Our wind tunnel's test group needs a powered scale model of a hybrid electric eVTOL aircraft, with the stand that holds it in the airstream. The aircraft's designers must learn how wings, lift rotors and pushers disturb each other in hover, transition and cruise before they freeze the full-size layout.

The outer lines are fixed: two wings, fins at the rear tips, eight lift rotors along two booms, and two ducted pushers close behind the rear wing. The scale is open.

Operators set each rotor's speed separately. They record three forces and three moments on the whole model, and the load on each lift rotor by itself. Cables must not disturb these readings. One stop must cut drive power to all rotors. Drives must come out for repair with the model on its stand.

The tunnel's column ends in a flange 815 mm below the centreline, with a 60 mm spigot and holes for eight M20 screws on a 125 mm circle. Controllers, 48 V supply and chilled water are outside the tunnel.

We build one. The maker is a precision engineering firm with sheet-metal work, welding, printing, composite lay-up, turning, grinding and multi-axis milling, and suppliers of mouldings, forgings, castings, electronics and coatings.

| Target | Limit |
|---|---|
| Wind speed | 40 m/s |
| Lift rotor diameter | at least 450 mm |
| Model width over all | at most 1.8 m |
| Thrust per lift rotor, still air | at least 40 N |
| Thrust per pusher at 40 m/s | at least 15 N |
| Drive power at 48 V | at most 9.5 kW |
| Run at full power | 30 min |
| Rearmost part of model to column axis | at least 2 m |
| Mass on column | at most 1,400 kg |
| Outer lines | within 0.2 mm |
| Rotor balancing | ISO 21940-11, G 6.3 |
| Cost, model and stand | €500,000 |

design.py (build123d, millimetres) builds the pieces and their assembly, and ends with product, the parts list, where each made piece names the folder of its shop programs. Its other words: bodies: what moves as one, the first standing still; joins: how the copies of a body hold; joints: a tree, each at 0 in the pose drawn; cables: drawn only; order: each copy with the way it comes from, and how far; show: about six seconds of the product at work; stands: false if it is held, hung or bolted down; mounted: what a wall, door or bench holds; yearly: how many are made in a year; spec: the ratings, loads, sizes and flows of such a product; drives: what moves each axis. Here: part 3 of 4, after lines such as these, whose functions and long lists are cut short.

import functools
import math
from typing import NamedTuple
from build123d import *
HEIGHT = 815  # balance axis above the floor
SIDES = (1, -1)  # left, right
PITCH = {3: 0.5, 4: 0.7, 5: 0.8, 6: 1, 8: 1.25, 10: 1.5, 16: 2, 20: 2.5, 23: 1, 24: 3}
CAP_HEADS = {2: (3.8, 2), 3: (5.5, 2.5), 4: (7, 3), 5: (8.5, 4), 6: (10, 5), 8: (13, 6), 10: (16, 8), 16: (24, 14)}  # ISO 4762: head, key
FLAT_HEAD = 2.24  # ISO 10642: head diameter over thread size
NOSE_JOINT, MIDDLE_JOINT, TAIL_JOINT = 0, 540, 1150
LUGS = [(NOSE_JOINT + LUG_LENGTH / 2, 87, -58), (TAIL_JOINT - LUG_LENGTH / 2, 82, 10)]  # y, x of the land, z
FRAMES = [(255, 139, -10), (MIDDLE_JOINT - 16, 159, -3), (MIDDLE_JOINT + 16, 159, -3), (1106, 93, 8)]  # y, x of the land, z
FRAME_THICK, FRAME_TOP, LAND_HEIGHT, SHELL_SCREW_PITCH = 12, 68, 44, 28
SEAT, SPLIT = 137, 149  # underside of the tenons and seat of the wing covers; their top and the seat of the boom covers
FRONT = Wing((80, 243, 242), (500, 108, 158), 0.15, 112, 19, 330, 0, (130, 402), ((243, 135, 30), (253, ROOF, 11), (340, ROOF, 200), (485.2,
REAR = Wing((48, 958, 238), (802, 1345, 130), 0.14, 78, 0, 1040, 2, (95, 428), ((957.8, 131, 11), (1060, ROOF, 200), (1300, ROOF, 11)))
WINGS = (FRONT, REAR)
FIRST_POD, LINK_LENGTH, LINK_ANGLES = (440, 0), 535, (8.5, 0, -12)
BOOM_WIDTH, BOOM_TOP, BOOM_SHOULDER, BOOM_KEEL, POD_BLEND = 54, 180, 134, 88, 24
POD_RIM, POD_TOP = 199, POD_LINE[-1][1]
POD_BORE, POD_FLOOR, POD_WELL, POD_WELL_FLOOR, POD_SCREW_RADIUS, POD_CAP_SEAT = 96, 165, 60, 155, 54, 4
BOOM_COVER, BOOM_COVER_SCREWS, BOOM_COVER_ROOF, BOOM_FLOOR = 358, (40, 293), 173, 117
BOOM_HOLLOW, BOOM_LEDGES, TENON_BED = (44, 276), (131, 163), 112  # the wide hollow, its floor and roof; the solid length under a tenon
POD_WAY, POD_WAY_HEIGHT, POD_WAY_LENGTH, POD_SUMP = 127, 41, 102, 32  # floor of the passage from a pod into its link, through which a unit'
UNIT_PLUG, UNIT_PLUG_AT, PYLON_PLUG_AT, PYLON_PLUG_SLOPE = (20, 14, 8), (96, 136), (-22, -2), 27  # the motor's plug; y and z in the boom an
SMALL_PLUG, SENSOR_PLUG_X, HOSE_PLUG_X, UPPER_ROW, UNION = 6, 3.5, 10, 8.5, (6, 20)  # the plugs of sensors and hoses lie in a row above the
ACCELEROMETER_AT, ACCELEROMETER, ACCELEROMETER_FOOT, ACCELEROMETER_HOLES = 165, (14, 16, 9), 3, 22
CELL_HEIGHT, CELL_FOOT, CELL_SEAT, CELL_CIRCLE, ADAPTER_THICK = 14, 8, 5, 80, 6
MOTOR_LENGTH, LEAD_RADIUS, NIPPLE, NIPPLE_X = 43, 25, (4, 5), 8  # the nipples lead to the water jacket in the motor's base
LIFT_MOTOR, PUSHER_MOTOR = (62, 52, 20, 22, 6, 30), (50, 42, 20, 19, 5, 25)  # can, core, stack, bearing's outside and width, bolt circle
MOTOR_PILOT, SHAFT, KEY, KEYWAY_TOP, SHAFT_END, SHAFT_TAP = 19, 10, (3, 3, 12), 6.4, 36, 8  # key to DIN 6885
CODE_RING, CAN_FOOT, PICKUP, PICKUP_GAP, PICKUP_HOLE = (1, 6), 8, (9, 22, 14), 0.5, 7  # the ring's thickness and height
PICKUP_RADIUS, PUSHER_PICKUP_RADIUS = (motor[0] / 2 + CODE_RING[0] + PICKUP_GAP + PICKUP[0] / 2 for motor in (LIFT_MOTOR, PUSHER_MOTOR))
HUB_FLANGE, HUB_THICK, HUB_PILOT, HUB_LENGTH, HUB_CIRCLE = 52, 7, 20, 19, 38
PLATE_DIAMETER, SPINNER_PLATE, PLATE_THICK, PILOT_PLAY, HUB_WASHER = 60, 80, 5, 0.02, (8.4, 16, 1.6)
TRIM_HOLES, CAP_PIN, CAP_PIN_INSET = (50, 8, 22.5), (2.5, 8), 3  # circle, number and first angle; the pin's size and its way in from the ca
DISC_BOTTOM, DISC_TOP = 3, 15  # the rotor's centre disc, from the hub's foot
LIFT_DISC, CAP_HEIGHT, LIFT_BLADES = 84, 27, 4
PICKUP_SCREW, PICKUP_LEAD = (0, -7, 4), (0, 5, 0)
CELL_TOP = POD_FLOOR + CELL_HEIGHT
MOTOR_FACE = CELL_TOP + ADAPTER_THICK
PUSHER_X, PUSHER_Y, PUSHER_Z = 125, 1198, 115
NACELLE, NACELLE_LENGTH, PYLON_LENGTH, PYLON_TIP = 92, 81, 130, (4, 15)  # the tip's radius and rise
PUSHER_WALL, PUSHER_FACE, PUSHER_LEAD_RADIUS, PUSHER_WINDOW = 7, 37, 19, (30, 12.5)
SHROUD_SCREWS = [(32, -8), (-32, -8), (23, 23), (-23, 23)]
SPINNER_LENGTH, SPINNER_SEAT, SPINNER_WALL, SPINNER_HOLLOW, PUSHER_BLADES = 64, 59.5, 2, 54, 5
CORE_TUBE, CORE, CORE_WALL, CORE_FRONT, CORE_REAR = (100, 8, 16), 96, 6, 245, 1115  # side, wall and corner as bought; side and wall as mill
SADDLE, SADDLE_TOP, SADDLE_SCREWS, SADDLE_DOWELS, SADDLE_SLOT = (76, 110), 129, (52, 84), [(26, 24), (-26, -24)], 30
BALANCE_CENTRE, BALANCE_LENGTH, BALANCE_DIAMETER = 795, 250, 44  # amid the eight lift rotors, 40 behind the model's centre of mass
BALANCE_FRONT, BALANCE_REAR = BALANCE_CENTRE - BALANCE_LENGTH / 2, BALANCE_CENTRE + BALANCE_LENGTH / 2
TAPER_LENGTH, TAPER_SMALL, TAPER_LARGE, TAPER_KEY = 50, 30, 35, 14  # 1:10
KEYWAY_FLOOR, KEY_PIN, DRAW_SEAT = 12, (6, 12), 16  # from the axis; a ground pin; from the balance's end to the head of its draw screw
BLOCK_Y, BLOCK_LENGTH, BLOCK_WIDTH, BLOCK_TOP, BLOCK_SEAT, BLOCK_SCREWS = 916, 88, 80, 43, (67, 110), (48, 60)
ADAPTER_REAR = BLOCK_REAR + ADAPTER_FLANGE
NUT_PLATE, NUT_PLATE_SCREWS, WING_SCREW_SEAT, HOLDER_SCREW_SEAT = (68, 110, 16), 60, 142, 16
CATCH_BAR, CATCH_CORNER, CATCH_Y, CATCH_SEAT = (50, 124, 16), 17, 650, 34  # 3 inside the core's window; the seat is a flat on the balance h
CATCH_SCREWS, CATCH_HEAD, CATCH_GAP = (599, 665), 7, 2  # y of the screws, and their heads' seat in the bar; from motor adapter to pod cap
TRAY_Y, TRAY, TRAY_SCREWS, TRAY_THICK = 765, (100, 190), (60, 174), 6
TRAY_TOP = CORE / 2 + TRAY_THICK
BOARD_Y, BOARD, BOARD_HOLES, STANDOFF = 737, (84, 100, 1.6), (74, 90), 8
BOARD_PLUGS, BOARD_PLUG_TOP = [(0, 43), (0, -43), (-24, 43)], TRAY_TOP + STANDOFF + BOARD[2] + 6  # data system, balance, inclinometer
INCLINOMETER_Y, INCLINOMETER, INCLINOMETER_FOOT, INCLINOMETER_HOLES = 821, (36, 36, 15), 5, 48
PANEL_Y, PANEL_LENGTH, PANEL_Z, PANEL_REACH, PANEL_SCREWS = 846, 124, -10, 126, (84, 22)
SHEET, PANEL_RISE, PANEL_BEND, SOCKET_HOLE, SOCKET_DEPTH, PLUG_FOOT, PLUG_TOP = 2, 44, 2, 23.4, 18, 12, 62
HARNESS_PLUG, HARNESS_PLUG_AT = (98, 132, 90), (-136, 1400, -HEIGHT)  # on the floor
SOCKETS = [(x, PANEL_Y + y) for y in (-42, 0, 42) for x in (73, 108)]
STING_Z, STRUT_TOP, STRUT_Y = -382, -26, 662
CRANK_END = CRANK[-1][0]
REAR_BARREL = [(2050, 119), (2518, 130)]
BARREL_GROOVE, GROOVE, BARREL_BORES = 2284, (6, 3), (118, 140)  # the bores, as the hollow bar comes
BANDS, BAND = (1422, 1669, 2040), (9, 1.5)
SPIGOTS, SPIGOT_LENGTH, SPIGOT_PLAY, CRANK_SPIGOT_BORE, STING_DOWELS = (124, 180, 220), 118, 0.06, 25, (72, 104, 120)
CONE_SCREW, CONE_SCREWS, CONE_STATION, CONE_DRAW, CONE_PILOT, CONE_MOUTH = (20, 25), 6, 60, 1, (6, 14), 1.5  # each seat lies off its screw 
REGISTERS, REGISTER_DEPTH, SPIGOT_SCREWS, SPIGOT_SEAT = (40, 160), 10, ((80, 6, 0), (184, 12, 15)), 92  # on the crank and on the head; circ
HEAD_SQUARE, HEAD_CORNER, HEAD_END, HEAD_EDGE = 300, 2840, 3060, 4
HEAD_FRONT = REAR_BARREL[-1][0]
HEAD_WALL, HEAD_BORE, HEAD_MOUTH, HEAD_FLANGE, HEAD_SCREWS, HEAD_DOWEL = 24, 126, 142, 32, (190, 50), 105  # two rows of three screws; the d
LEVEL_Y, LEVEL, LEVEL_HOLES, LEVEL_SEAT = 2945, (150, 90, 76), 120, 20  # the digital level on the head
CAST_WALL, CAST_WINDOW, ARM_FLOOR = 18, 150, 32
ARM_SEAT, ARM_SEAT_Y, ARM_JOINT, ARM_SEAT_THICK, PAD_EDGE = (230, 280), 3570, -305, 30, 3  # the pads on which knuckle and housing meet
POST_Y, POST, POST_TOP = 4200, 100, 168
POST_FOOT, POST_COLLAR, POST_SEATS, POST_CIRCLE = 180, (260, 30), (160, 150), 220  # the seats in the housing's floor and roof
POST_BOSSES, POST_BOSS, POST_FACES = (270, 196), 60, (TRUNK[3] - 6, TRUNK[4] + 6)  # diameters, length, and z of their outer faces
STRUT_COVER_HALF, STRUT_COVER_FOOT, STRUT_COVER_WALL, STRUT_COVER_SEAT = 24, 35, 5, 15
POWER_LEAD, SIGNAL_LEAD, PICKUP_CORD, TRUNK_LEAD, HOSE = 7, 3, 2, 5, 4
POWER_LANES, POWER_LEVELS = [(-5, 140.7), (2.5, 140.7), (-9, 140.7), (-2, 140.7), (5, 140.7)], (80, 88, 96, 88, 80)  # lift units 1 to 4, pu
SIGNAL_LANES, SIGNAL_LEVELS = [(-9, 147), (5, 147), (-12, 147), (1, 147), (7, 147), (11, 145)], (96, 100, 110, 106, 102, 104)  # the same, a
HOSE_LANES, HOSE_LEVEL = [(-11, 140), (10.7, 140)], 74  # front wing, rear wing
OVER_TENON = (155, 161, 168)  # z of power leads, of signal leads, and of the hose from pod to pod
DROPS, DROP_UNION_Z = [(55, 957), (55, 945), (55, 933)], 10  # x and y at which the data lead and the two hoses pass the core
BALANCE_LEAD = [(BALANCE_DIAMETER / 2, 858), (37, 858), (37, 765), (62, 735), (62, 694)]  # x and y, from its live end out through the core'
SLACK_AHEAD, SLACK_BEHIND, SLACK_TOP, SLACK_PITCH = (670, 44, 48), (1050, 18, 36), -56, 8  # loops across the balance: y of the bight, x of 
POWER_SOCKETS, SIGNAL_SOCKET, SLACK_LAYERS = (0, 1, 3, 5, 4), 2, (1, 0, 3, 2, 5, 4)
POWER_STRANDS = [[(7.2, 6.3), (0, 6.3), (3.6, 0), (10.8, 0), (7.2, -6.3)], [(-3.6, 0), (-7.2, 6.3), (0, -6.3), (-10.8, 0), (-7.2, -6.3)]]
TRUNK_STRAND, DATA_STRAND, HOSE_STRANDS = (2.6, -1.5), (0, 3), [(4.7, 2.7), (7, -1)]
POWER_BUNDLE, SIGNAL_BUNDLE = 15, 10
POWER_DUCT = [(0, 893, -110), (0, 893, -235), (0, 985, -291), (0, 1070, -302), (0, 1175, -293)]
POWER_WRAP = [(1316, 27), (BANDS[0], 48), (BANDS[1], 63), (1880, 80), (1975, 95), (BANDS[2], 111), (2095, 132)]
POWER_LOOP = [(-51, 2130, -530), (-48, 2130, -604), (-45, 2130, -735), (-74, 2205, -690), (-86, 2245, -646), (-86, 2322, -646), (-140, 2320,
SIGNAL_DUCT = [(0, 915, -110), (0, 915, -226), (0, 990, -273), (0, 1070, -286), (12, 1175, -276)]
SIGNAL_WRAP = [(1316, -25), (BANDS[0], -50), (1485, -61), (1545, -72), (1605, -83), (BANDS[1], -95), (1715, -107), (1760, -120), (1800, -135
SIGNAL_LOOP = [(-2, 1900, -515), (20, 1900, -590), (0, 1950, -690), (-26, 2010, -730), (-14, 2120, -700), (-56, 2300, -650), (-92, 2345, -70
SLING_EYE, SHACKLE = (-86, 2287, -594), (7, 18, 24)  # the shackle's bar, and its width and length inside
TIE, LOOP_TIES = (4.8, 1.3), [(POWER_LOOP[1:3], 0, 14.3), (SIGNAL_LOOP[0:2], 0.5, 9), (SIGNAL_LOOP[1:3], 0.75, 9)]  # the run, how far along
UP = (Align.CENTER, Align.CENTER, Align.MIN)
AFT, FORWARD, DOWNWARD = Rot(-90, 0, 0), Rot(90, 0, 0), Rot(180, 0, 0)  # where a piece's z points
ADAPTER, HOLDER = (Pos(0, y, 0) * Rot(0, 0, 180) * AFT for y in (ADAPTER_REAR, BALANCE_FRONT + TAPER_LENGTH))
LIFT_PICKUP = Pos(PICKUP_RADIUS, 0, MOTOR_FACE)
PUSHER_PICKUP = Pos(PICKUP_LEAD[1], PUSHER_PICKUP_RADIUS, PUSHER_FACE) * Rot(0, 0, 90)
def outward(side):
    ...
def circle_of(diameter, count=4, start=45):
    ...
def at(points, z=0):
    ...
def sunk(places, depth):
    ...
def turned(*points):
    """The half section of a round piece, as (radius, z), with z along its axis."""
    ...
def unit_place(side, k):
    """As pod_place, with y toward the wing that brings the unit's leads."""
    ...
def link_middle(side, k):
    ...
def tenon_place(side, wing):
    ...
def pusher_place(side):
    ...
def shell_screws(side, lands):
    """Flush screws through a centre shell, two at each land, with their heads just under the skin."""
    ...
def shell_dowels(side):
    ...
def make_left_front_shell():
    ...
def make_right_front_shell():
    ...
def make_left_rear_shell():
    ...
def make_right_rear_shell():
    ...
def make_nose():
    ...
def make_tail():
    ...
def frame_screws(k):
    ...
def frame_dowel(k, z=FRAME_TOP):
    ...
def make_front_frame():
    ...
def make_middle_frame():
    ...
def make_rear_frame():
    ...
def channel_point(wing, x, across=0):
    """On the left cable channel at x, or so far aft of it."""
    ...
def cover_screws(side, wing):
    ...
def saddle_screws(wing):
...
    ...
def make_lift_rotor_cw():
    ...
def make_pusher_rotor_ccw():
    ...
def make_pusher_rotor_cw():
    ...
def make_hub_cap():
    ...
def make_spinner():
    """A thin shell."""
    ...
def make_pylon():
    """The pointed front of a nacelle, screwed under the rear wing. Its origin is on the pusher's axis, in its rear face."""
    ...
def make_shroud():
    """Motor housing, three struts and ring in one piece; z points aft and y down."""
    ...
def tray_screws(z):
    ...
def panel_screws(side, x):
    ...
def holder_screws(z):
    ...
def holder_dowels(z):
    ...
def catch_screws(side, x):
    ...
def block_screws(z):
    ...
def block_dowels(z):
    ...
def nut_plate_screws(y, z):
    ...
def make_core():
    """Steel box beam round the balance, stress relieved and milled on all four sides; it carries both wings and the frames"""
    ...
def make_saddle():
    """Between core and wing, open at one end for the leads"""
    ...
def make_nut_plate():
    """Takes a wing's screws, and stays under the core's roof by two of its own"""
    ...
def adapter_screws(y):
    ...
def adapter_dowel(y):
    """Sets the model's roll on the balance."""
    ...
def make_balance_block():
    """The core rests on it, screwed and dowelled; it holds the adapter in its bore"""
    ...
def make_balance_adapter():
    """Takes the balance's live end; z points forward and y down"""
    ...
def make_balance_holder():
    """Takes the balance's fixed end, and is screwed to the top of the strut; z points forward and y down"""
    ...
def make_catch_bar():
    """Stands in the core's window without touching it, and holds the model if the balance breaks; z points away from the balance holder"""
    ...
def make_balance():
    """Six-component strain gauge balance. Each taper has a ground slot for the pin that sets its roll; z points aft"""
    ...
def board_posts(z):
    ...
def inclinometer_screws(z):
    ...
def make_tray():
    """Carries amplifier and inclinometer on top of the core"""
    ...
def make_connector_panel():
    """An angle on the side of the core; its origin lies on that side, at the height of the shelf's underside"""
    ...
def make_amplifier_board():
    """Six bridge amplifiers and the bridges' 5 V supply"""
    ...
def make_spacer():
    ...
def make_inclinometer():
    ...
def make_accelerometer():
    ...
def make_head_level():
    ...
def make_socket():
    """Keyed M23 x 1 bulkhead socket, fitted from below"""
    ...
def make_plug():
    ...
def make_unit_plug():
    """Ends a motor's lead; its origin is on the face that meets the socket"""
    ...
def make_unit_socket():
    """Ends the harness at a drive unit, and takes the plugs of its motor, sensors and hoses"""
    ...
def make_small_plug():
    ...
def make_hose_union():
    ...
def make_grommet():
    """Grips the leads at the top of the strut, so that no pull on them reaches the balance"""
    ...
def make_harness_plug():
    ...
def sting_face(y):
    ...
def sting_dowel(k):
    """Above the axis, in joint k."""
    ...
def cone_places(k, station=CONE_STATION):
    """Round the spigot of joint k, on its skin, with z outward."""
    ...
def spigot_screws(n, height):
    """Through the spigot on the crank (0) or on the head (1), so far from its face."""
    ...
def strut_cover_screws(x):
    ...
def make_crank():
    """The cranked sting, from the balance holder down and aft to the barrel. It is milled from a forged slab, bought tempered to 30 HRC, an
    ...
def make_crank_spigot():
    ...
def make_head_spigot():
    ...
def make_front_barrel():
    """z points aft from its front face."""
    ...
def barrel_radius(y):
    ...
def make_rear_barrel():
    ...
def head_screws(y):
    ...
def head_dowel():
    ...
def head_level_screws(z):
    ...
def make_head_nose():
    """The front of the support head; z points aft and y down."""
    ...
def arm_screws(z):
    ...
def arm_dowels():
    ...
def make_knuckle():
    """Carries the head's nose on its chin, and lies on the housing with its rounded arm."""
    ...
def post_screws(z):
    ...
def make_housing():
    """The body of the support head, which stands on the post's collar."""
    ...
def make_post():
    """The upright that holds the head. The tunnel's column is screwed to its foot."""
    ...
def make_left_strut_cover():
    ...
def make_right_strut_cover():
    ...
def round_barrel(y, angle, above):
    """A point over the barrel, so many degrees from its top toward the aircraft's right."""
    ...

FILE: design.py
def make_band(y):
    """Drawn tight round barrel and leads; z points aft and y down."""
    barrel = barrel_radius(y + BAND[0] / 2) + 0.02
    bundles = [(angle, radius) for wrap, radius in ((POWER_WRAP, POWER_BUNDLE), (SIGNAL_WRAP, SIGNAL_BUNDLE)) for station, angle in wrap if station == y]
    with BuildPart() as band:
        with BuildSketch():
            for thick, mode in ((BAND[1], Mode.ADD), (0, Mode.SUBTRACT)):
                Circle(barrel + thick, mode=mode)
                for angle, radius in bundles:
                    centre, lean = barrel + radius, math.acos((barrel - radius - 1) / (barrel + radius))
                    flank = [(x + (r + thick) * math.cos(lean), (r + thick) * math.sin(lean)) for x, r in ((centre, radius + 1), (0, barrel))]
                    with Locations(Rot(0, 0, -90 - angle)):
                        Polygon(*flank, *((x, -across) for x, across in flank[::-1]), align=None, mode=mode)
                        with Locations((centre, 0)):
                            Circle(radius + 1 + thick, mode=mode)
        extrude(amount=BAND[0] / 2, both=True)
    return band.part


def make_cable_tie(bundle):
    with BuildPart() as tie:
        Cylinder(bundle + TIE[1], TIE[0])
        with Locations((bundle + 3, 0)):
            Box(6, 8, 8)
        Hole(bundle)
    return tie.part


def tie_place(run, share):
    start, end = map(Vector, run)
    return Plane(start + (end - start) * share, z_dir=end - start).location


def make_shackle():
    """Hangs the leads' loop on the sling; its origin is the inside of its bow."""
    bar, wide, long = SHACKLE
    reach = (wide + bar) / 2
    with BuildPart() as shackle:
        with BuildLine(Plane.XZ):
            bow = CenterArc((0, -wide / 2), reach, 0, 180)
            Line((reach, -long), bow @ 0)
            Line(bow @ 1, (-reach, -long))
        with BuildSketch(Plane.XY.offset(-long)):
            with Locations((reach, 0)):
                Circle(bar / 2)
        sweep()
        for x, radius, length in ((reach, bar, bar + 1), (-reach, bar, bar + 1), (-bar / 2, bar / 2, wide + 4 * bar)):  # eyes and pin
            with Locations(Pos(x, 0, -long - bar / 2) * outward(1)):
                Cylinder(radius, length)
    return shackle.part


# ---------------------------------------------------------------- standard parts


def shank(size, length):
    tip = min(0.12 * size, 0.6)
    return [(size / 2, tip - length), (size / 2 - tip, -length), (0, -length)]


def socket_head(outline, top, key, depth):
    with BuildPart() as screw:
        revolve(turned(*outline), Axis.Z)
        with BuildSketch(Plane.XY.offset(top)):
            RegularPolygon(key / 2, 6, major_radius=False)
        extrude(amount=-depth, mode=Mode.SUBTRACT)
    return screw.part


@functools.cache
def make_cap_screw(size, length):
    head, key = CAP_HEADS[size]
    return socket_head([(0, size), (head / 2 - size / 10, size), (head / 2, 0.9 * size), (head / 2, 0), (size / 2, 0), *shank(size, length)], size, key, 0.55 * size)


@functools.cache
def make_flush_screw(size, length):
    head = FLAT_HEAD * size / 2
    return socket_head([(0, 0), (head, 0), (size / 2, size / 2 - head), *shank(size, length)], 0, CAP_HEADS[size - 1][1], 0.44 * size)


@functools.cache
def make_button_screw(size, length):
    head, high = 0.95 * size, 0.55 * size
    return socket_head([(0, high), (0.4 * head, high), (0.9 * head, 0.4 * high), (head, 0.15 * high), (head, 0), (size / 2, 0), *shank(size, length)], high, CAP_HEADS[size - 1][1], 0.4 * size)


def make_set_screw(size, length):
    return socket_head([(0, 0), (size / 2, 0), *shank(size, length)], 0, size / 2, 0.78 * size)


@functools.cache
def make_dowel(size, length):
    with BuildPart() as dowel:
        Cylinder(size / 2, length, align=UP)
        chamfer(dowel.edges().filter_by(GeomType.CIRCLE), size / 10)
    return dowel.part


def make_nut(size, flats, high, collar=0):
    corner, bevel = flats / math.sqrt(3), 0.062 * flats
    with BuildPart() as nut:
        with BuildSketch():
            RegularPolygon(corner, 6)
        extrude(amount=high)
        revolve(turned((0, 0), (flats / 2, 0), (corner + 0.1, bevel), (corner + 0.1, high - bevel), (flats / 2, high), (0, high)), Axis.Z, mode=Mode.INTERSECT)
        if collar:
            with Locations((0, 0, high)):
                Cone(0.47 * flats, 0.4 * flats, collar, align=UP)
        Hole(size / 2)
    return nut.part


def make_washer(bore, outside, thick):
    with BuildPart() as washer:
        Cylinder(outside / 2, thick, align=UP)
        Hole(bore / 2)
    return washer.part


def make_cone_screw(size, length):
    return socket_head([(0, 0), (size / 2, 0), (size / 2, 3 * size / 8 - length), (size / 8, -length), (0, -length)], 0, size / 2, 0.4 * size)


# ---------------------------------------------------------------- assembly

UNITS = [(side, k) for side in SIDES for k in range(4)]  # lift units 1 to 4 are on the left boom, from the front
HANDS = [-side * (-1) ** k for side, k in UNITS] + list(SIDES)  # 1: counter-clockwise about the shaft; neighbours turn against each other
PODS = [unit_place(*unit) for unit in UNITS]
PUSHERS = [pusher_place(side) for side in SIDES]
LIFT_FACES = [pod * Pos(0, 0, MOTOR_FACE) for pod in PODS]
PUSHER_FACES = [pusher * Pos(0, 0, PUSHER_FACE) for pusher in PUSHERS]
HUBS = [face * Pos(0, 0, MOTOR_LENGTH) for face in LIFT_FACES + PUSHER_FACES]
PICKUPS = [pod * LIFT_PICKUP for pod in PODS] + [pusher * PUSHER_PICKUP for pusher in PUSHERS]
LINKS = [link_middle(side, k) * Pos(0, 0, SPLIT) for side in SIDES for k in range(3)]
UNIT_PLUGS = [pod * Pos(0, *UNIT_PLUG_AT) for pod in PODS]  # y points away from the motor
UNIT_PLUGS += [Pos(pusher.position) * Pos(0, *PYLON_PLUG_AT) * Rot(0, 0, 180) * Rot(PYLON_PLUG_SLOPE, 0, 0) for pusher in PUSHERS]
TENONS = [(side, wing) for side in SIDES for wing in WINGS]
SOCKET_PLACES = [Pos(side * x, y, PANEL_Z) for side in SIDES for x, y in SOCKETS]
SENSOR_PLUGS = [p * Pos(way * SENSOR_PLUG_X, 0, UPPER_ROW) * FORWARD for way, plugs in ((1, UNIT_PLUGS), (-1, UNIT_PLUGS[:8])) for p in plugs]  # pickups, load cells
INBOARD = [-side * (-1) ** k for side, k in UNITS] + list(SIDES)  # along the x of each unit's plug
HOSE_PLUGS = {(n, way): p * Pos(way * INBOARD[n] * HOSE_PLUG_X, 0, UPPER_ROW) * FORWARD for n, p in enumerate(UNIT_PLUGS) for way in (1, -1) if way < 0 or n > 7 or n % 4 in (0, 3)}  # 1: inboard
LINK_UNIONS = [link_middle(side, 1) * Pos(-side * NIPPLE_X, UNION[1] / 2, BOOM_LEDGES[0]) * FORWARD for side in SIDES]
CORE_UNIONS = [Pos(side * x, y, DROP_UNION_Z) for side in SIDES for x, y in DROPS[1:]]
UPRIGHT = Pos(0, 0, HEIGHT)

if __name__ == "__main__":
    cell, adapter, pickup, pod_cap, hub_cap = make_load_cell(), make_motor_adapter(), make_speed_pickup(), make_pod_cap(), make_hub_cap()
    lift_stator, lift_bell, lift_bearing = make_stator(LIFT_MOTOR), make_bell(LIFT_MOTOR), make_motor_bearing(LIFT_MOTOR)
    pusher_stator, pusher_bell, pusher_bearing = make_stator(PUSHER_MOTOR), make_bell(PUSHER_MOTOR), make_motor_bearing(PUSHER_MOTOR)
    key, hub, hub_nut, clamp_plate = make_key(), make_hub(), make_nut(8, 13, 6.8, 2.4), make_clamp_plate()
    rotor_ccw, rotor_cw, pylon, shroud, spinner = make_lift_rotor_ccw(), make_lift_rotor_cw(), make_pylon(), make_shroud(), make_spinner()
    boom_cover, saddle, panel, spacer, accelerometer = make_boom_cover(), make_saddle(), make_connector_panel(), make_spacer(), make_accelerometer()
    middle_frame, socket, socket_nut, plug = make_middle_frame(), make_socket(), make_nut(23, 27, 4), make_plug()
    unit_plug, unit_socket, small_plug, union = make_unit_plug(), make_unit_socket(), make_small_plug(), make_hose_union()
    nut_plate, spinner_plate, hub_washer, trim_screw, cone_screw = make_nut_plate(), make_spinner_plate(), make_washer(*HUB_WASHER), make_set_screw(4, PLATE_THICK), make_cone_screw(*CONE_SCREW)
    lift_ring, pusher_ring = make_code_ring(LIFT_MOTOR), make_code_ring(PUSHER_MOTOR)
    assembly = Compound(children=[
        UPRIGHT * make_core(),  # Core-1
        UPRIGHT * make_balance_block(),  # Balance block-1
        UPRIGHT * ADAPTER * make_balance_adapter(),  # Balance adapter-1
        UPRIGHT * Pos(0, BALANCE_FRONT, 0) * AFT * make_balance(),  # Balance-1
        UPRIGHT * HOLDER * make_balance_holder(),  # Balance holder-1
        *[UPRIGHT * p * make_cap_screw(10, 35) for p in (Pos(0, BALANCE_REAR + DRAW_SEAT, 0) * AFT, Pos(0, BALANCE_FRONT - DRAW_SEAT, 0) * FORWARD)],  # Draw screw
        *[UPRIGHT * Pos(0, BALANCE_CENTRE + way * (BALANCE_LENGTH / 2 - TAPER_LENGTH + TAPER_KEY), KEYWAY_FLOOR + 0.5) * make_dowel(*KEY_PIN) for way in (1, -1)],  # Key pin
        *[UPRIGHT * p * make_cap_screw(6, 20) for p in adapter_screws(ADAPTER_REAR)],  # Adapter screw
        UPRIGHT * adapter_dowel(ADAPTER_REAR - 20) * make_dowel(6, 20),  # Adapter dowel-1
        *[UPRIGHT * p * make_cap_screw(8, 20) for p in block_screws(CORE / 2)],  # Block screw, thread lock
        *[UPRIGHT * p * make_dowel(6, 24) for p in block_dowels(BLOCK_TOP - 11)],  # Block dowel
        *[UPRIGHT * p * make_cap_screw(8, 55) for p in holder_screws(HOLDER_SCREW_SEAT)],  # Holder screw
        *[UPRIGHT * p * make_dowel(8, 20) for p in holder_dowels(STRUT_TOP - 10)],  # Holder dowel
        *[UPRIGHT * Pos(side * CATCH_SEAT, CATCH_Y, 0) * outward(side) * make_catch_bar() for side in SIDES],  # Catch bar
        *[UPRIGHT * p * make_cap_screw(8, 20) for side in SIDES for p in catch_screws(side, CATCH_SEAT + CATCH_HEAD)],  # Catch screw, thread lock
        *[UPRIGHT * Pos(0, wing.saddle, CORE / 2 - CORE_WALL) * nut_plate for wing in WINGS],  # Nut plate
        *[UPRIGHT * p * make_flush_screw(4, 16) for wing in WINGS for p in nut_plate_screws(wing.saddle, CORE / 2 - 0.3)],  # Nut plate screw
        *[UPRIGHT * Pos(0, wing.saddle, CORE / 2) * Rot(0, 0, turn) * saddle for wing, turn in ((FRONT, 0), (REAR, 180))],  # Saddle
        *[UPRIGHT * p * make_dowel(8, 20) for wing in WINGS for z in (CORE / 2, SADDLE_TOP) for p in saddle_dowels(wing, z - 10)],  # Wing dowel
        UPRIGHT * make_front_frame(),  # Front frame-1
        *[UPRIGHT * Pos(0, y - FRAMES[1][0], 0) * middle_frame for y, _, _ in FRAMES[1:3]],  # Middle frame
        UPRIGHT * make_rear_frame(),  # Rear frame-1
        *[UPRIGHT * p * make_cap_screw(4, 25) for k in range(4) for p in frame_screws(k)],  # Frame screw
        *[UPRIGHT * frame_dowel(k, FRAME_TOP - 25) * make_dowel(6, 24) for k in range(4)],  # Frame dowel
        UPRIGHT * make_left_front_shell(),  # Left front shell-1
        UPRIGHT * make_right_front_shell(),  # Right front shell-1

        UPRIGHT * make_left_rear_shell(),  # Left rear shell-1
        UPRIGHT * make_right_rear_shell(),  # Right rear shell-1
        UPRIGHT * make_nose(),  # Nose-1
        UPRIGHT * make_tail(),  # Tail-1
        *[UPRIGHT * p * make_dowel(6, 16) for side in SIDES for p in sunk(shell_dowels(side), 11.5)],  # Shell dowel
        *[UPRIGHT * p * make_flush_screw(5, 20) for side in SIDES for p in shell_screws(side, FRAMES + LUGS)],  # Shell screw
        UPRIGHT * make_front_wing(),  # Front wing-1
        UPRIGHT * make_rear_wing(),  # Rear wing-1
        *[UPRIGHT * p * make_cap_screw(8, 120) for wing in WINGS for p in saddle_screws(wing)],  # Wing screw
        UPRIGHT * make_left_front_cover(),  # Left front cover-1
        UPRIGHT * make_left_rear_cover(),  # Left rear cover-1
        UPRIGHT * make_right_front_cover(),  # Right front cover-1
        UPRIGHT * make_right_rear_cover(),  # Right rear cover-1
        *[UPRIGHT * p * make_flush_screw(3, 12) for tenon in TENONS for p in cover_screws(*tenon)],  # Wing cover screw
        UPRIGHT * make_left_fin(),  # Left fin-1
        UPRIGHT * make_right_fin(),  # Right fin-1
        *[UPRIGHT * p * make_flush_screw(4, 16) for side in SIDES for p in fin_screws(side)],  # Fin screw
        UPRIGHT * make_left_boom(),  # Left boom-1
        UPRIGHT * make_right_boom(),  # Right boom-1
        *[UPRIGHT * tenon_dowel(*tenon, SEAT - 10) * make_dowel(6, 20) for tenon in TENONS],  # Boom dowel
        *[UPRIGHT * p * make_flush_screw(6, 25) for tenon in TENONS for p in tenon_screws(*tenon)],  # Boom screw
        *[UPRIGHT * link * boom_cover for link in LINKS],  # Boom cover
        *[UPRIGHT * link * p * make_cap_screw(3, 20) for link in LINKS for p in boom_cover_screws()],  # Boom cover screw
        *[UPRIGHT * accelerometer_place(side) * Rot(0, 0, 90) * accelerometer for side in SIDES],  # Accelerometer
        *[UPRIGHT * accelerometer_place(side) * p * make_cap_screw(3, 10) for side in SIDES for p in accelerometer_screws(ACCELEROMETER_FOOT)],  # Accelerometer screw
        *[UPRIGHT * pod * Pos(0, 0, POD_FLOOR) * cell for pod in PODS],  # Load cell
        *[UPRIGHT * pod * p * make_cap_screw(4, 16) for pod in PODS for p in at(circle_of(CELL_CIRCLE), POD_FLOOR + CELL_FOOT)],  # Cell screw, thread lock
        *[UPRIGHT * pod * Pos(0, 0, CELL_TOP) * adapter for pod in PODS],  # Motor adapter
        *[UPRIGHT * face * lift_stator for face in LIFT_FACES],  # Lift stator
        *[UPRIGHT * face * lift_bell for face in LIFT_FACES],  # Lift bell
        *[UPRIGHT * face * Pos(0, 0, z) * lift_bearing for face in LIFT_FACES for z in bearing_seats(LIFT_MOTOR)],  # Lift bearing
        *[UPRIGHT * pod * p * DOWNWARD * make_cap_screw(4, 20) for pod in PODS for p in at(circle_of(LIFT_MOTOR[5]), POD_FLOOR + CELL_SEAT)],  # Lift motor screw, thread lock
        *[UPRIGHT * pod * Pos(0, 0, POD_RIM) * pod_cap for pod in PODS],  # Pod cap
        *[UPRIGHT * pod * p * make_cap_screw(3, 12) for pod in PODS for p in pod_cap_screws(POD_RIM + POD_CAP_SEAT)],  # Pod cap screw
        *[UPRIGHT * Pos(pusher.position) * pylon for pusher in PUSHERS],  # Pylon
        *[UPRIGHT * p * make_flush_screw(4, 16) for side in SIDES for p in pylon_screws(side)[:2]],  # Rear pylon screw
        *[UPRIGHT * p * make_flush_screw(4, 20) for side in SIDES for p in pylon_screws(side)[2:]],  # Front pylon screw
        *[UPRIGHT * pusher * shroud for pusher in PUSHERS],  # Shroud
        *[UPRIGHT * face * p * make_cap_screw(4, 45) for face in PUSHER_FACES for p in at(SHROUD_SCREWS)],  # Shroud screw, thread lock
        *[UPRIGHT * face * pusher_stator for face in PUSHER_FACES],  # Pusher stator
        *[UPRIGHT * face * pusher_bell for face in PUSHER_FACES],  # Pusher bell
        *[UPRIGHT * face * Pos(0, 0, z) * pusher_bearing for face in PUSHER_FACES for z in bearing_seats(PUSHER_MOTOR)],  # Pusher bearing
        *[UPRIGHT * face * p * DOWNWARD * make_cap_screw(4, 12) for face in PUSHER_FACES for p in at(circle_of(PUSHER_MOTOR[5]), -PUSHER_WALL)],  # Pusher motor screw, thread lock
        *[UPRIGHT * p * pickup for p in PICKUPS],  # Speed pickup
        *[UPRIGHT * p * Pos(PICKUP_SCREW) * make_cap_screw(3, 10) for p in PICKUPS],  # Pickup screw, thread lock
        *[UPRIGHT * face * Pos(0, 0, CAN_FOOT) * lift_ring for face in LIFT_FACES],  # Lift code ring
        *[UPRIGHT * face * Pos(0, 0, CAN_FOOT) * pusher_ring for face in PUSHER_FACES],  # Pusher code ring
        *[UPRIGHT * p * unit_plug for p in UNIT_PLUGS],  # Unit plug
        *[UPRIGHT * p * unit_socket for p in UNIT_PLUGS],  # Unit socket
        *[UPRIGHT * p * small_plug for p in SENSOR_PLUGS],  # Sensor plug
        *[UPRIGHT * p * small_plug for p in HOSE_PLUGS.values()],  # Hose plug
        *[UPRIGHT * p * union for p in LINK_UNIONS + CORE_UNIONS],  # Hose union
        *[UPRIGHT * p * key_place(0) * key for p in HUBS],  # Key
        *[UPRIGHT * p * hub for p in HUBS],  # Hub
        *[UPRIGHT * p * Pos(0, 0, HUB_LENGTH) * hub_washer for p in HUBS],  # Hub washer
        *[UPRIGHT * p * Pos(0, 0, HUB_LENGTH + HUB_WASHER[2]) * hub_nut for p in HUBS],  # Hub nut
        *[UPRIGHT * p * rotor_ccw for p, hand in zip(HUBS[:8], HANDS) if hand > 0],  # Lift rotor CCW
        *[UPRIGHT * p * rotor_cw for p, hand in zip(HUBS[:8], HANDS) if hand < 0],  # Lift rotor CW
        UPRIGHT * HUBS[8] * make_pusher_rotor_ccw(),  # Pusher rotor CCW-1
        UPRIGHT * HUBS[9] * make_pusher_rotor_cw(),  # Pusher rotor CW-1
        *[UPRIGHT * p * Pos(0, 0, DISC_TOP) * clamp_plate for p in HUBS[:8]],  # Clamp plate
        *[UPRIGHT * p * Pos(0, 0, DISC_TOP) * spinner_plate for p in HUBS[8:]],  # Spinner plate
        *[UPRIGHT * p * Pos(*circle_of(*TRIM_HOLES)[5], DISC_TOP + PLATE_THICK) * trim_screw for p in HUBS],  # Trim screw, thread lock
        *[UPRIGHT * p * cap_pin(disc, DISC_TOP - 5.5) * make_dowel(*CAP_PIN) for p, disc in zip(HUBS, [LIFT_DISC] * 8 + [NACELLE] * 2)],  # Cap pin
        *[UPRIGHT * p * q * make_cap_screw(4, 20) for p in HUBS for q in at(circle_of(HUB_CIRCLE), DISC_TOP + PLATE_THICK)],  # Rotor screw, thread lock
        *[UPRIGHT * p * Pos(0, 0, DISC_TOP) * hub_cap for p in HUBS[:8]],  # Hub cap
        *[UPRIGHT * p * Pos(0, 0, DISC_TOP + CAP_HEIGHT - 0.2) * make_flush_screw(4, 12) for p in HUBS[:8]],  # Cap screw, thread lock
        *[UPRIGHT * p * Pos(0, 0, DISC_TOP) * spinner for p in HUBS[8:]],  # Spinner
        *[UPRIGHT * p * Pos(0, 0, DISC_TOP + SPINNER_SEAT) * make_cap_screw(4, 45) for p in HUBS[8:]],  # Spinner screw, thread lock
        UPRIGHT * Pos(0, TRAY_Y, CORE / 2) * make_tray(),  # Tray-1
        *[UPRIGHT * p * make_button_screw(4, 10) for p in tray_screws(TRAY_TOP)],  # Tray screw
        *[UPRIGHT * p * spacer for p in board_posts(TRAY_TOP)],  # Spacer
        UPRIGHT * Pos(0, BOARD_Y, TRAY_TOP + STANDOFF) * make_amplifier_board(),  # Amplifier board-1
        *[UPRIGHT * p * make_button_screw(3, 6) for p in board_posts(TRAY_TOP + STANDOFF + BOARD[2])],  # Board screw
        UPRIGHT * Pos(0, INCLINOMETER_Y, TRAY_TOP) * make_inclinometer(),  # Inclinometer-1
        *[UPRIGHT * p * make_cap_screw(4, 10) for p in inclinometer_screws(TRAY_TOP + INCLINOMETER_FOOT)],  # Inclinometer screw
        *[UPRIGHT * Pos(side * CORE / 2, PANEL_Y, PANEL_Z) * Rot(0, 0, 90 - 90 * side) * panel for side in SIDES],  # Connector panel
        *[UPRIGHT * p * make_button_screw(4, 6) for side in SIDES for p in panel_screws(side, CORE / 2 + SHEET)],  # Panel screw
        *[UPRIGHT * p * socket for p in SOCKET_PLACES],  # Socket
        *[UPRIGHT * p * Pos(0, 0, SHEET) * socket_nut for p in SOCKET_PLACES],  # Socket nut
        *[UPRIGHT * p * plug for p in SOCKET_PLACES],  # Plug
        UPRIGHT * make_crank(),  # Crank-1
        UPRIGHT * sting_face(CRANK_END) * make_front_barrel(),  # Front barrel-1
        UPRIGHT * sting_face(REAR_BARREL[0][0]) * make_rear_barrel(),  # Rear barrel-1
        UPRIGHT * sting_face(HEAD_FRONT) * make_head_nose(),  # Head nose-1
        UPRIGHT * make_knuckle(),  # Knuckle-1
        UPRIGHT * make_housing(),  # Housing-1
        UPRIGHT * Pos(0, POST_Y, 0) * make_post(),  # Post-1
        *[UPRIGHT * p * make_cap_screw(16, 60) for p in head_screws(HEAD_END + HEAD_FLANGE)],  # Head screw, thread lock
        *[UPRIGHT * p * make_cap_screw(16, 60) for p in arm_screws(ARM_JOINT + ARM_FLOOR - 2)],  # Knuckle screw, thread lock
        *[UPRIGHT * p * make_cap_screw(16, 60) for p in post_screws(POST_FACES[0] - POST_COLLAR[1])],  # Post screw, thread lock
        *[UPRIGHT * p * make_dowel(10, 30) for p in sunk([head_dowel(), *arm_dowels()], 15)],  # Head dowel
        *[UPRIGHT * p * make_dowel(10, 30) for p in sunk([sting_dowel(k) for k in range(3)], 15)],  # Sting dowel
        UPRIGHT * sting_face(CRANK_END) * make_crank_spigot(),  # Crank spigot-1
        UPRIGHT * sting_face(HEAD_FRONT) * make_head_spigot(),  # Head spigot-1
        *[UPRIGHT * p * make_cap_screw(16, 120) for n in (0, 1) for p in spigot_screws(n, SPIGOT_SEAT)],  # Spigot screw, thread lock
        *[UPRIGHT * p * cone_screw for k in range(3) for p in sunk(cone_places(k), 3 * CONE_SCREW[0] / 8 - CONE_SCREW[1])],  # Sting set screw, thread lock
        UPRIGHT * Pos(0, LEVEL_Y, STING_Z + HEAD_SQUARE / 2) * make_head_level(),  # Head level-1
        *[UPRIGHT * p * make_cap_screw(8, 35) for p in head_level_screws(LEVEL_SEAT)],  # Level screw
        UPRIGHT * make_left_strut_cover(),  # Left strut cover-1
        UPRIGHT * make_right_strut_cover(),  # Right strut cover-1
        UPRIGHT * make_grommet(),  # Grommet-1
        *[UPRIGHT * p * make_cap_screw(8, 35) for p in strut_cover_screws(-STRUT_COVER_SEAT)],  # Strut cover screw
        UPRIGHT * sting_face(BANDS[0]) * make_band(BANDS[0]),  # Front band-1
        UPRIGHT * sting_face(BANDS[1]) * make_band(BANDS[1]),  # Middle band-1
        UPRIGHT * sting_face(BANDS[2]) * make_band(BANDS[2]),  # Rear band-1
        UPRIGHT * Pos(HARNESS_PLUG_AT) * Rot(0, 0, 90) * make_harness_plug(),  # Harness plug-1
        UPRIGHT * Pos(SLING_EYE) * Rot(0, 0, 90) * make_shackle(),  # Shackle-1
        *[UPRIGHT * tie_place(run, share) * make_cable_tie(bundle) for run, share, bundle in LOOP_TIES[:1]],  # Power tie
        *[UPRIGHT * tie_place(run, share) * make_cable_tie(bundle) for run, share, bundle in LOOP_TIES[1:]],  # Signal tie
    ])


# ---------------------------------------------------------------- leads


def cable(d, finish, corners, radius=0):
    """Straight runs between the corners, with bends of over three diameters' radius."""
    points = [Vector(p) + UPRIGHT.position for p in corners]
    runs = [b - a for a, b in zip(points, points[1:])]
    ways = [run.normalized() for run in runs]
    wanted = [0, *(1 + max(radius, 3.1 * d) * math.tan(math.radians(a.get_angle(b)) / 2) for a, b in zip(ways, ways[1:])), 0]
    room = [min((run.length - 1) / max(a + b, 1e-6), 1) for run, a, b in zip(runs, wanted, wanted[1:])]
    through = [(points[0], ways[0])]
    for k, corner in enumerate(points[1:-1]):
        reach = wanted[k + 1] * min(room[k:k + 2])
        through += [(corner - ways[k] * reach, ways[k]), (corner + ways[k + 1] * reach, ways[k + 1])]
    return {"d": d, "finish": finish, "through": [["frame", listed(p), listed(way)] for p, way in [*through, (points[-1], ways[-1])]]}


def listed(vector):
    return [round(v, 3) for v in vector]


def on(place, *points):
    return [(place * Pos(p)).position for p in points]


def on_side(side, points):
    return [Vector(side * p.X, p.Y, p.Z) for p in map(Vector, points)]


def from_root(wing, lane, level):
    """From the wing's root, down its saddle and out over the core."""
    (across, z), x = lane, 8 if lane[1] < 143 else 2
    root = channel_point(wing, wing.root[0], across)
    return [(root.X, root.Y, z), (x, wing.saddle + across, z), (x, wing.saddle + across, level), (x, MIDDLE_JOINT + 30 if wing is FRONT else wing.saddle - 66, level)]


def to_plug(wing, lane, level, socket):
    """From the wing's root to a plug on the left panel."""
    x, y = SOCKETS[socket]
    beside_tray = [(x, TRAY_Y - TRAY[1] / 2, level)] if wing is FRONT else []
    return [*from_root(wing, lane, level), *beside_tray, (x, y, level), (x, y, PANEL_Z + PLUG_TOP)]


def into_wing(wing, x, z, lane):
    """The turn over the left tenon, at this x and z, and down through its window into a lane of the channel."""
    tenon = tenon_place(1, wing)
    a, b = on(tenon.inverse(), *(channel_point(wing, tenon.position.X - back, lane[0]) for back in (0, 50)))
    return on(tenon, *((across, a.Y + (b.Y - a.Y) * (across - a.X) / (b.X - a.X), level) for across, level in ((x, z), (lane[1] - SEAT - 3 - BOOM_WIDTH / 2, lane[1]))))


def out_of_socket(k, x, z, lane, level):
    """From the socket of lift unit k on the left boom up to a level over the tenon; x and lane are outboard."""
    way, back = (-1) ** k, UNIT_PLUG_AT[0] + UNIT_PLUG[1]
    return on(unit_place(1, k), (way * x, back, z), (way * x, back + 10.5, z), (way * lane, back + 29, level))


def unit_leads(n):
    """The leads and hoses that come out with lift unit n: motor, load cell, pickup and water jacket."""
    (y, z), pod = UNIT_PLUG_AT, PODS[n]
    near, upper, foot = y - UNIT_PLUG[1], z + UPPER_ROW, MOTOR_FACE - NIPPLE[1]
    cell, pickup = ([(way * 4, 6, POD_WELL_FLOOR), (way * 4, 6, z), (way * 4, 28, z), (way * 6, 48, z), (way * SENSOR_PLUG_X, 70, upper), (way * SENSOR_PLUG_X, near, upper)] for way in (-1, 1))
    leads = [cable(POWER_LEAD, "red rubber", on(pod, (0, LEAD_RADIUS, MOTOR_FACE), (0, LEAD_RADIUS, z), (0, near, z))),
             cable(SIGNAL_LEAD, "black rubber", on(pod, (-4, 6, POD_FLOOR), *cell[1:])),
             cable(PICKUP_CORD, "black rubber", on(pod, (PICKUP_RADIUS, PICKUP_LEAD[1], foot), (PICKUP_RADIUS, PICKUP_LEAD[1], POD_FLOOR + 7), *pickup))]
    for way in (1, -1):
        x, aside = way * INBOARD[n] * NIPPLE_X, way * INBOARD[n] * HOSE_PLUG_X
        if (n, way) in HOSE_PLUGS:
            run = on(pod, (x, LEAD_RADIUS, upper), (aside, 50, upper), (aside, near, upper))
        else:  # under the pod to the union in the middle link
            union, end = LINK_UNIONS[n // 4], (-1) ** (n % 4 + 1)
            run = [*on(pod, (x, LEAD_RADIUS, POD_WAY + HOSE / 2)), *on(union, *((0, 0, (UNION[1] + end * length) / 2) for length in (LINK_LENGTH, UNION[1])))]
        leads.append(cable(HOSE, "black rubber", [*on(pod, (x, LEAD_RADIUS, foot)), *run]))
    return leads


def pusher_leads(n):
    """The same for pusher n, as far as its plugs in the pylon."""
    pusher, plug, foot = PUSHERS[n], UNIT_PLUGS[8 + n], PUSHER_FACE - NIPPLE[1]
    runs = [(POWER_LEAD, "red rubber", (0, PUSHER_LEAD_RADIUS, PUSHER_FACE), (0, UNIT_PLUG[1], 0), 10)]
    runs += [(HOSE, "black rubber", (way * NIPPLE_X, PUSHER_LEAD_RADIUS, foot), (-way * HOSE_PLUG_X, UNIT_PLUG[1], UPPER_ROW), 7) for way in SIDES]
    leads = [cable(d, finish, [*on(pusher, (a, b, c), (a, b, c - lead)), *on(plug, (x, -y - lead, z), (x, -y, z))]) for d, finish, (a, b, c), (x, y, z), lead in runs]
    pickup = on(pusher, (0, PUSHER_PICKUP_RADIUS, foot), (0, PUSHER_PICKUP_RADIUS, foot - 8), (-5, PUSHER_LEAD_RADIUS + 3, 10))
    return [*leads, cable(PICKUP_CORD, "black rubber", [*pickup, *on(plug, *((SENSOR_PLUG_X, -UNIT_PLUG[1] - lead, UPPER_ROW) for lead in (8, 0)))])]


def up_spur(x, z, across, lane):
    """From the left pusher's socket up the spur to a lane of the rear wing's channel."""
    a, b = channel_point(REAR, PUSHER_X, lane[0]), channel_point(REAR, 2 * PUSHER_X, lane[0])
    fork = a + (b - a) * ((PUSHER_X + across - a.X) / (b.X - a.X))
    return [*on(UNIT_PLUGS[8], (x, UNIT_PLUG[1], z), (x, UNIT_PLUG[1] + 6, z)), (fork.X, PUSHER_Y - 58, SEAT - 7 + z / 2), (fork.X, PUSHER_Y - 82, lane[1]), (fork.X, fork.Y, lane[1])]


def wing_leads():
    """The harness in the left boom and wings, from each socket to its plug on the panel: diameter and corners."""
    lower, upper = UNIT_PLUG_AT[1], UNIT_PLUG_AT[1] + UPPER_ROW
    power = [[*out_of_socket(k, 0, lower, 2, OVER_TENON[0]), *into_wing(WINGS[k // 2], 4, OVER_TENON[0], POWER_LANES[k])] for k in range(4)]
    signal = [[*out_of_socket(k, 0, upper, 0, OVER_TENON[1]), *into_wing(WINGS[k // 2], -5, OVER_TENON[1], SIGNAL_LANES[k])] for k in range(4)]
    power.append(up_spur(0, 0, 0, POWER_LANES[4]))
    signal.append(up_spur(0, UPPER_ROW, 0, SIGNAL_LANES[4]))
    sensor = on(accelerometer_place(1), (0, 0, ACCELEROMETER[2]), (0, 0, 24), (4, -40, 24), (9, -80, POD_WAY + 2 - BOOM_FLOOR), (9, -ACCELEROMETER_AT, POD_WAY + 2 - BOOM_FLOOR))
    under_plug = on(unit_place(1, 1), (-7, 150, POD_WAY + 2), (-12, 220, OVER_TENON[1]))
    signal.append([*sensor, *under_plug, *into_wing(FRONT, 3, OVER_TENON[1] + 3, SIGNAL_LANES[5])])
    wings = [FRONT, FRONT, REAR, REAR, REAR, FRONT]
    return [*((POWER_LEAD, [*run, *to_plug(*rest)]) for run, *rest in zip(power, wings, POWER_LANES, POWER_LEVELS, POWER_SOCKETS)),
            *((SIGNAL_LEAD, [*run, *to_plug(*rest, SIGNAL_SOCKET)]) for run, *rest in zip(signal, wings, SIGNAL_LANES, SIGNAL_LEVELS))]


def wing_hoses():
    """The water's way on the left: out through the front wing, aft from motor to motor, in through the rear wing and its pusher."""
    upper, runs = UNIT_PLUG_AT[1] + UPPER_ROW, []
    for k in (0, 2):
        runs.append([*out_of_socket(k, HOSE_PLUG_X, upper, HOSE_PLUG_X, OVER_TENON[2]), *out_of_socket(k + 1, HOSE_PLUG_X, upper, HOSE_PLUG_X, OVER_TENON[2])[::-1]])
    ends = [[*out_of_socket(k, -HOSE_PLUG_X, upper, -NIPPLE_X, OVER_TENON[0]), *into_wing(wing, -NIPPLE_X, OVER_TENON[0], lane)] for k, wing, lane in zip((0, 3), WINGS, HOSE_LANES)]
    roots = [[*from_root(wing, lane, HOSE_LEVEL), *((x, ahead, HOSE_LEVEL) for ahead in (TRAY_Y - TRAY[1] / 2,) if wing is FRONT), (x, y, HOSE_LEVEL), (x, y, DROP_UNION_Z + UNION[1])]
             for wing, lane, (x, y) in zip(WINGS, HOSE_LANES, DROPS[1:])]
    into_pusher, out_of_pusher = (up_spur(way * HOSE_PLUG_X, UPPER_ROW, -way * (POWER_LEAD + HOSE) / 2, HOSE_LANES[1]) for way in (-1, 1))
    return [*runs, ends[0] + roots[0], ends[1] + into_pusher[::-1], out_of_pusher + roots[1]]


def strand(centre, x, y):
    """One lead of a bundle that starts straight down, at x and y from its centre line."""
    points, offset, corners = [Vector(p) for p in centre], Vector(x, y, 0), []
    ways = [(b - a).normalized() for a, b in zip(points, points[1:])]
    for point, before, after in zip(points, ways[:1] + ways, ways + ways[-1:]):
        lean = offset.dot(after) / (1 + before.dot(after))
        corners.append(point + offset - before * lean)
        offset -= (before + after) * lean
    return corners


def slack_loop(side, start, loop, layer, lead):
    """From the live model across the balance's gap into the strut cover, as a long hairpin that touches nothing"""
    (x, y, z), (bight, back, turn), level = start, loop, SLACK_TOP - layer * SLACK_PITCH
    hairpin = [(x, y, z), (x, y, level), (max(x, back + turn), bight, level), (back, bight, level), (back, lead[0].Y + math.copysign(turn, bight - y), level)]
    return [*on_side(side, hairpin), (lead[0].X, lead[0].Y, level), *lead[1:]]


def sting_leads():
    """From the panels, the unions and the amplifier down the sting to the harness plug."""
    power = [*POWER_DUCT, *(round_barrel(y, angle, POWER_BUNDLE) for y, angle in POWER_WRAP), *POWER_LOOP]
    signal = [*SIGNAL_DUCT, *(round_barrel(y, angle, SIGNAL_BUNDLE) for y, angle in SIGNAL_WRAP), *SIGNAL_LOOP]
    tails, leads = [(x, y, PANEL_Z - SOCKET_DEPTH) for x, y in SOCKETS], []
    for n, side in enumerate(SIDES):
        for k, (socket, place) in enumerate(zip(POWER_SOCKETS, POWER_STRANDS[n])):
            leads.append(cable(POWER_LEAD, ("red rubber", "white rubber")[(n + k) % 2], slack_loop(side, tails[socket], SLACK_AHEAD, SLACK_LAYERS[socket], strand(power, *place))))
        trunk = strand(signal, side * TRUNK_STRAND[0], TRUNK_STRAND[1])
        leads.append(cable(TRUNK_LEAD, "black rubber", slack_loop(side, tails[SIGNAL_SOCKET], SLACK_AHEAD, SLACK_LAYERS[SIGNAL_SOCKET], trunk)))
        for layer, drop, (x, y) in zip((2, 3), DROPS[1:], HOSE_STRANDS):
            leads.append(cable(HOSE, "black rubber", slack_loop(side, (*drop, DROP_UNION_Z), SLACK_BEHIND, layer, strand(signal, side * x, y))))
    data, level = (BOARD_PLUGS[0][0], BOARD_Y + BOARD_PLUGS[0][1]), max(SIGNAL_LEVELS) + TRUNK_LEAD
    down = slack_loop(1, (*DROPS[0], level), SLACK_BEHIND, 1, strand(signal, *DATA_STRAND))
    return [*leads, cable(TRUNK_LEAD, "black rubber", [(*data, BOARD_PLUG_TOP), (*data, level), *down])]


def harness():
    leads = [lead for n in range(8) for lead in unit_leads(n)] + pusher_leads(0) + pusher_leads(1) + sting_leads()
    for side in SIDES:
        leads += [cable(d, "red rubber" if d == POWER_LEAD else "black rubber", on_side(side, run)) for d, run in wing_leads()]
        leads += [cable(HOSE, "black rubber", on_side(side, run)) for run in wing_hoses()]
    _, balance, tilt = ((x, BOARD_Y + y) for x, y in BOARD_PLUGS)
    level = BOARD_PLUG_TOP + 17
    leads.append(cable(4, "black rubber", [*((x, y, 0) for x, y in BALANCE_LEAD), (*BALANCE_LEAD[-1], level), (*balance, level), (*balance, BOARD_PLUG_TOP)]))
    leads.append(cable(SIGNAL_LEAD, "black rubber", [(-8, INCLINOMETER_Y, TRAY_TOP + INCLINOMETER[2]), (-8, INCLINOMETER_Y, level), (*tilt, level), (*tilt, BOARD_PLUG_TOP)]))
    sling, eye = [round_barrel(BARREL_GROOVE + 3, angle, 6) for angle in range(110, -151, -20)], Pos(SLING_EYE) * Pos(0, 0, -3.5)
    leads.append(cable(6, "grey rubber", [*on(eye, (0, 0), (-26, 0)), *sling, *on(eye, (26, 0), (0, 0))], 120))
    pin, bundle = Vector(SLING_EYE) - Vector(0, 0, SHACKLE[2] - 1), Pos(*SLING_EYE[:2], POWER_LOOP[4][2]) * FORWARD
    leads.append(cable(2, "white rubber", [pin, *on(bundle, *circle_of(2 * POWER_BUNDLE + 3, 12, 90)[2:-1]), pin], POWER_BUNDLE))  # lashes the power leads to the shackle
    return leads


# ---------------------------------------------------------------- product

ABOVE, BELOW, AHEAD, BEHIND = [0, 0, 1], [0, 0, -1], [0, -1, 0], [0, 1, 0]
SHAFTS = [ABOVE] * 8 + [BEHIND] * 2
ROTORS = [f"Lift rotor {'CCW' if hand > 0 else 'CW'}-{HANDS[:n + 1].count(hand)}" for n, hand in enumerate(HANDS[:8])] + ["Pusher rotor CCW-1", "Pusher rotor CW-1"]
MOTORS = [("Lift", n) for n in range(8)] + [("Pusher", n) for n in range(2)]
AXES = [f"{'left' if side > 0 else 'right'} lift rotor {k + 1}" for side, k in UNITS] + ["left pusher", "right pusher"]


def some(piece, count, batch=0):
    """The names of a piece's copies, in batches of so many."""
    return [f"{piece}-{batch * count + n + 1}" for n in range(count)]


def put(copies, way, travel, **more):
    return {"put": [copies] if isinstance(copies, str) else copies, "from": listed(way), "travel": travel, **more}


def made(material, finish, *names):
    return {name: {"folder": name.lower().replace(" ", "_"), "material": material, "finish": finish} for name in names}


def bought(name, *pieces, **more):
    return {piece: {"bought": name, **more} for piece in pieces}


def thread(size, places, depth, male=False):
    return [{"male": male, "d": size, "pitch": PITCH[size], "from": listed(p.position), "to": listed((p * Pos(0, 0, -depth)).position)} for p in places]


def motor_pieces(kind, motor, name, grams):
    top = Pos(0, 0, MOTOR_LENGTH + SHAFT_END)
    return {**bought(name, f"{kind} stator", material="steel", finish="copper", grams=grams[0], threads=thread(4, [p * DOWNWARD for p in at(circle_of(motor[5]))], 6.5)),
            **bought(name, f"{kind} bell", material="steel", finish="blackened steel", grams=grams[1], threads=thread(8, [top], SHAFT_END - HUB_LENGTH + 1, True) + thread(4, [top], SHAFT_TAP)),
            **bought(name, f"{kind} bearing", material="steel", finish="steel", grams=grams[2])}


def motor_copies(kind, n):
    return [*some(f"{kind} stator", 1, n), *some(f"{kind} bell", 1, n), *some(f"{kind} bearing", 2, n)]

def rotor_set(n):
    """Hub, rotor and plate of shaft n. They are trimmed together with their cap to grade G 6.3, and stay together from then on."""
    plate = some("Clamp plate", 1, n) if n < 8 else some("Spinner plate", 1, n - 8)
    return [some("Hub", 1, n), [ROTORS[n]], some("Cap pin", 1, n), plate, some("Rotor screw, thread lock", 4, n), some("Trim screw, thread lock", 1, n)]


def on_shaft_end(n):
    """What follows the rotor set onto shaft n. The nut is drawn to 12 N m."""
    cap = [some("Hub cap", 1, n), some("Cap screw, thread lock", 1, n)] if n < 8 else [some("Spinner", 1, n - 8), some("Spinner screw, thread lock", 1, n - 8)]
    return [some("Hub washer", 1, n), some("Hub nut", 1, n), *cap]


def rotating(n):
    kind, k = MOTORS[n]
    return sum([some(f"{kind} bell", 1, k), some(f"{kind} code ring", 1, k), some("Key", 1, n), *rotor_set(n), *on_shaft_end(n)], [])


def cone_steps(k):
    return [put(copy, Plane(place).z_dir, 50) for copy, place in zip(some("Sting set screw, thread lock", CONE_SCREWS, k), cone_places(k))]


def head_steps():
    """The housing is lowered over the post, and knuckle and nose onto the housing."""
    knuckle = [{"put": ["Knuckle-1"]}, put("Head dowel-1", AHEAD, 30), put("Head nose-1", AHEAD, 30), put(some("Head screw, thread lock", 6), BEHIND, 350)]
    return [{"put": ["Post-1"]}, put("Housing-1", ABOVE, POST_TOP - POST_FACES[0] + 20), put(some("Post screw, thread lock", 6), BELOW, 70), put(some("Head dowel", 3)[1:], ABOVE, 30),
            {"group": "knuckle", "steps": knuckle}, put("@knuckle", ABOVE, 300), put(some("Knuckle screw, thread lock", 8), ABOVE, 200)]


def sting_steps():
    """Each length comes on a hoist, hangs on its spigot, and is screwed fast before the next."""
    screws, travel = some("Spigot screw, thread lock", SPIGOT_SCREWS[0][1] + SPIGOT_SCREWS[1][1]), SPIGOT_LENGTH + 20
    rear = [{"put": ["Rear barrel-1"]}, put("Sting dowel-3", BEHIND, 30), put("Sting dowel-2", AHEAD, travel)]
    crank = [{"put": ["Crank-1"]}, put("Crank spigot-1", BEHIND, 30), put(screws[:SPIGOT_SCREWS[0][1]], BEHIND, 160), put(some("Holder dowel", 2), ABOVE, 30)]
    return [put("Head spigot-1", AHEAD, 30), put(screws[SPIGOT_SCREWS[0][1]:], AHEAD, 160),
            {"group": "rear barrel", "steps": rear}, put("@rear barrel", AHEAD, travel), *cone_steps(2), put("Front barrel-1", AHEAD, travel), *cone_steps(1),
            put("Sting dowel-1", AHEAD, 30), {"group": "crank", "steps": crank}, put("@crank", AHEAD, travel), *cone_steps(0),
            put("Head level-1", ABOVE, 30), put(some("Level screw", 2), ABOVE, 100)]


def core_steps():
    """The block goes onto the adapter before the balance does, since its bore doesn't pass the balance's lead."""
    adapter, holder = ([{"put": [piece]}, put(f"Key pin-{n + 1}", ABOVE, 40)] for n, piece in enumerate(("Balance adapter-1", "Balance holder-1")))
    adapter += [put("Balance block-1", AHEAD, 110), put("Adapter dowel-1", BEHIND, 30), put(some("Adapter screw", 4), BEHIND, 30)]
    balance = [{"put": ["Balance-1"]}, put("@adapter", BEHIND, 70), put("Draw screw-1", BEHIND, 110), put("@holder", AHEAD, 70), put("Draw screw-2", AHEAD, 120)]
    core = [{"put": ["Core-1"]}, {"put": ["@balance"], "path": [[0, 0, -2], [0, 560, 0]]}, put(some("Block dowel", 2), ABOVE, 30), put(some("Block screw, thread lock", 4), ABOVE, 30),
            put("Nut plate-1", AHEAD, 150), put("Nut plate-2", BEHIND, 140), put(some("Nut plate screw", 4), ABOVE, 30),
            put("Middle frame-2", AHEAD, 330), put("Middle frame-1", AHEAD, 300), put("Front frame-1", AHEAD, 30), put("Rear frame-1", BEHIND, 30),
            put(some("Frame dowel", 4), ABOVE, 40), put(some("Frame screw", 8), ABOVE, 40)]
    for n, name in enumerate(("front saddle", "rear saddle")):
        saddle = [{"put": some("Saddle", 1, n)}, put(some("Wing dowel", 2, 2 * n), BELOW, 20), put(some("Wing dowel", 2, 2 * n + 1), ABOVE, 20)]
        core += [{"group": name, "steps": saddle}, put(f"@{name}", ABOVE, 30)]
    return [{"group": "adapter", "steps": adapter}, {"group": "holder", "steps": holder}, {"group": "balance", "steps": balance}, {"group": "core", "steps": core},
            put("@core", ABOVE, 150), put(some("Holder screw", 4), ABOVE, 100),
            *(put(some("Catch bar", 1, n), (side, 0, 0), 40) for n, side in enumerate(SIDES)),
            *(put(some("Catch screw, thread lock", 2, n), (side, 0, 0), 40) for n, side in enumerate(SIDES))]


def connector(n):
    """The socket of drive unit n, with its plugs."""
    sensors = some("Sensor plug", 1, n) + (some("Sensor plug", 1, len(UNIT_PLUGS) + n) if n < 8 else [])
    return [*some("Unit socket", 1, n), *some("Unit plug", 1, n), *sensors, *(f"Hose plug-{k + 1}" for k, (unit, _) in enumerate(HOSE_PLUGS) if unit == n)]


def instrument_steps():
    steps = [put("Tray-1", ABOVE, 30), put(some("Tray screw", 4), ABOVE, 30), put(some("Spacer", 4), ABOVE, 20), put("Amplifier board-1", ABOVE, 30),
             put(some("Board screw", 4), ABOVE, 20), put("Inclinometer-1", ABOVE, 30), put(some("Inclinometer screw", 2), ABOVE, 30)]
    for n, side in enumerate(SIDES):
        steps += [put(some("Connector panel", 1, n), (side, 0, 0), 40), put(some("Panel screw", 2, n), (side, 0, 0), 20)]
    return steps + [put(some("Socket", 12), BELOW, 30), put(some("Socket nut", 12), ABOVE, 30), put(some("Plug", 12), ABOVE, 30),
                    put(some("Hose union", 6)[2:], ABOVE, 60)]
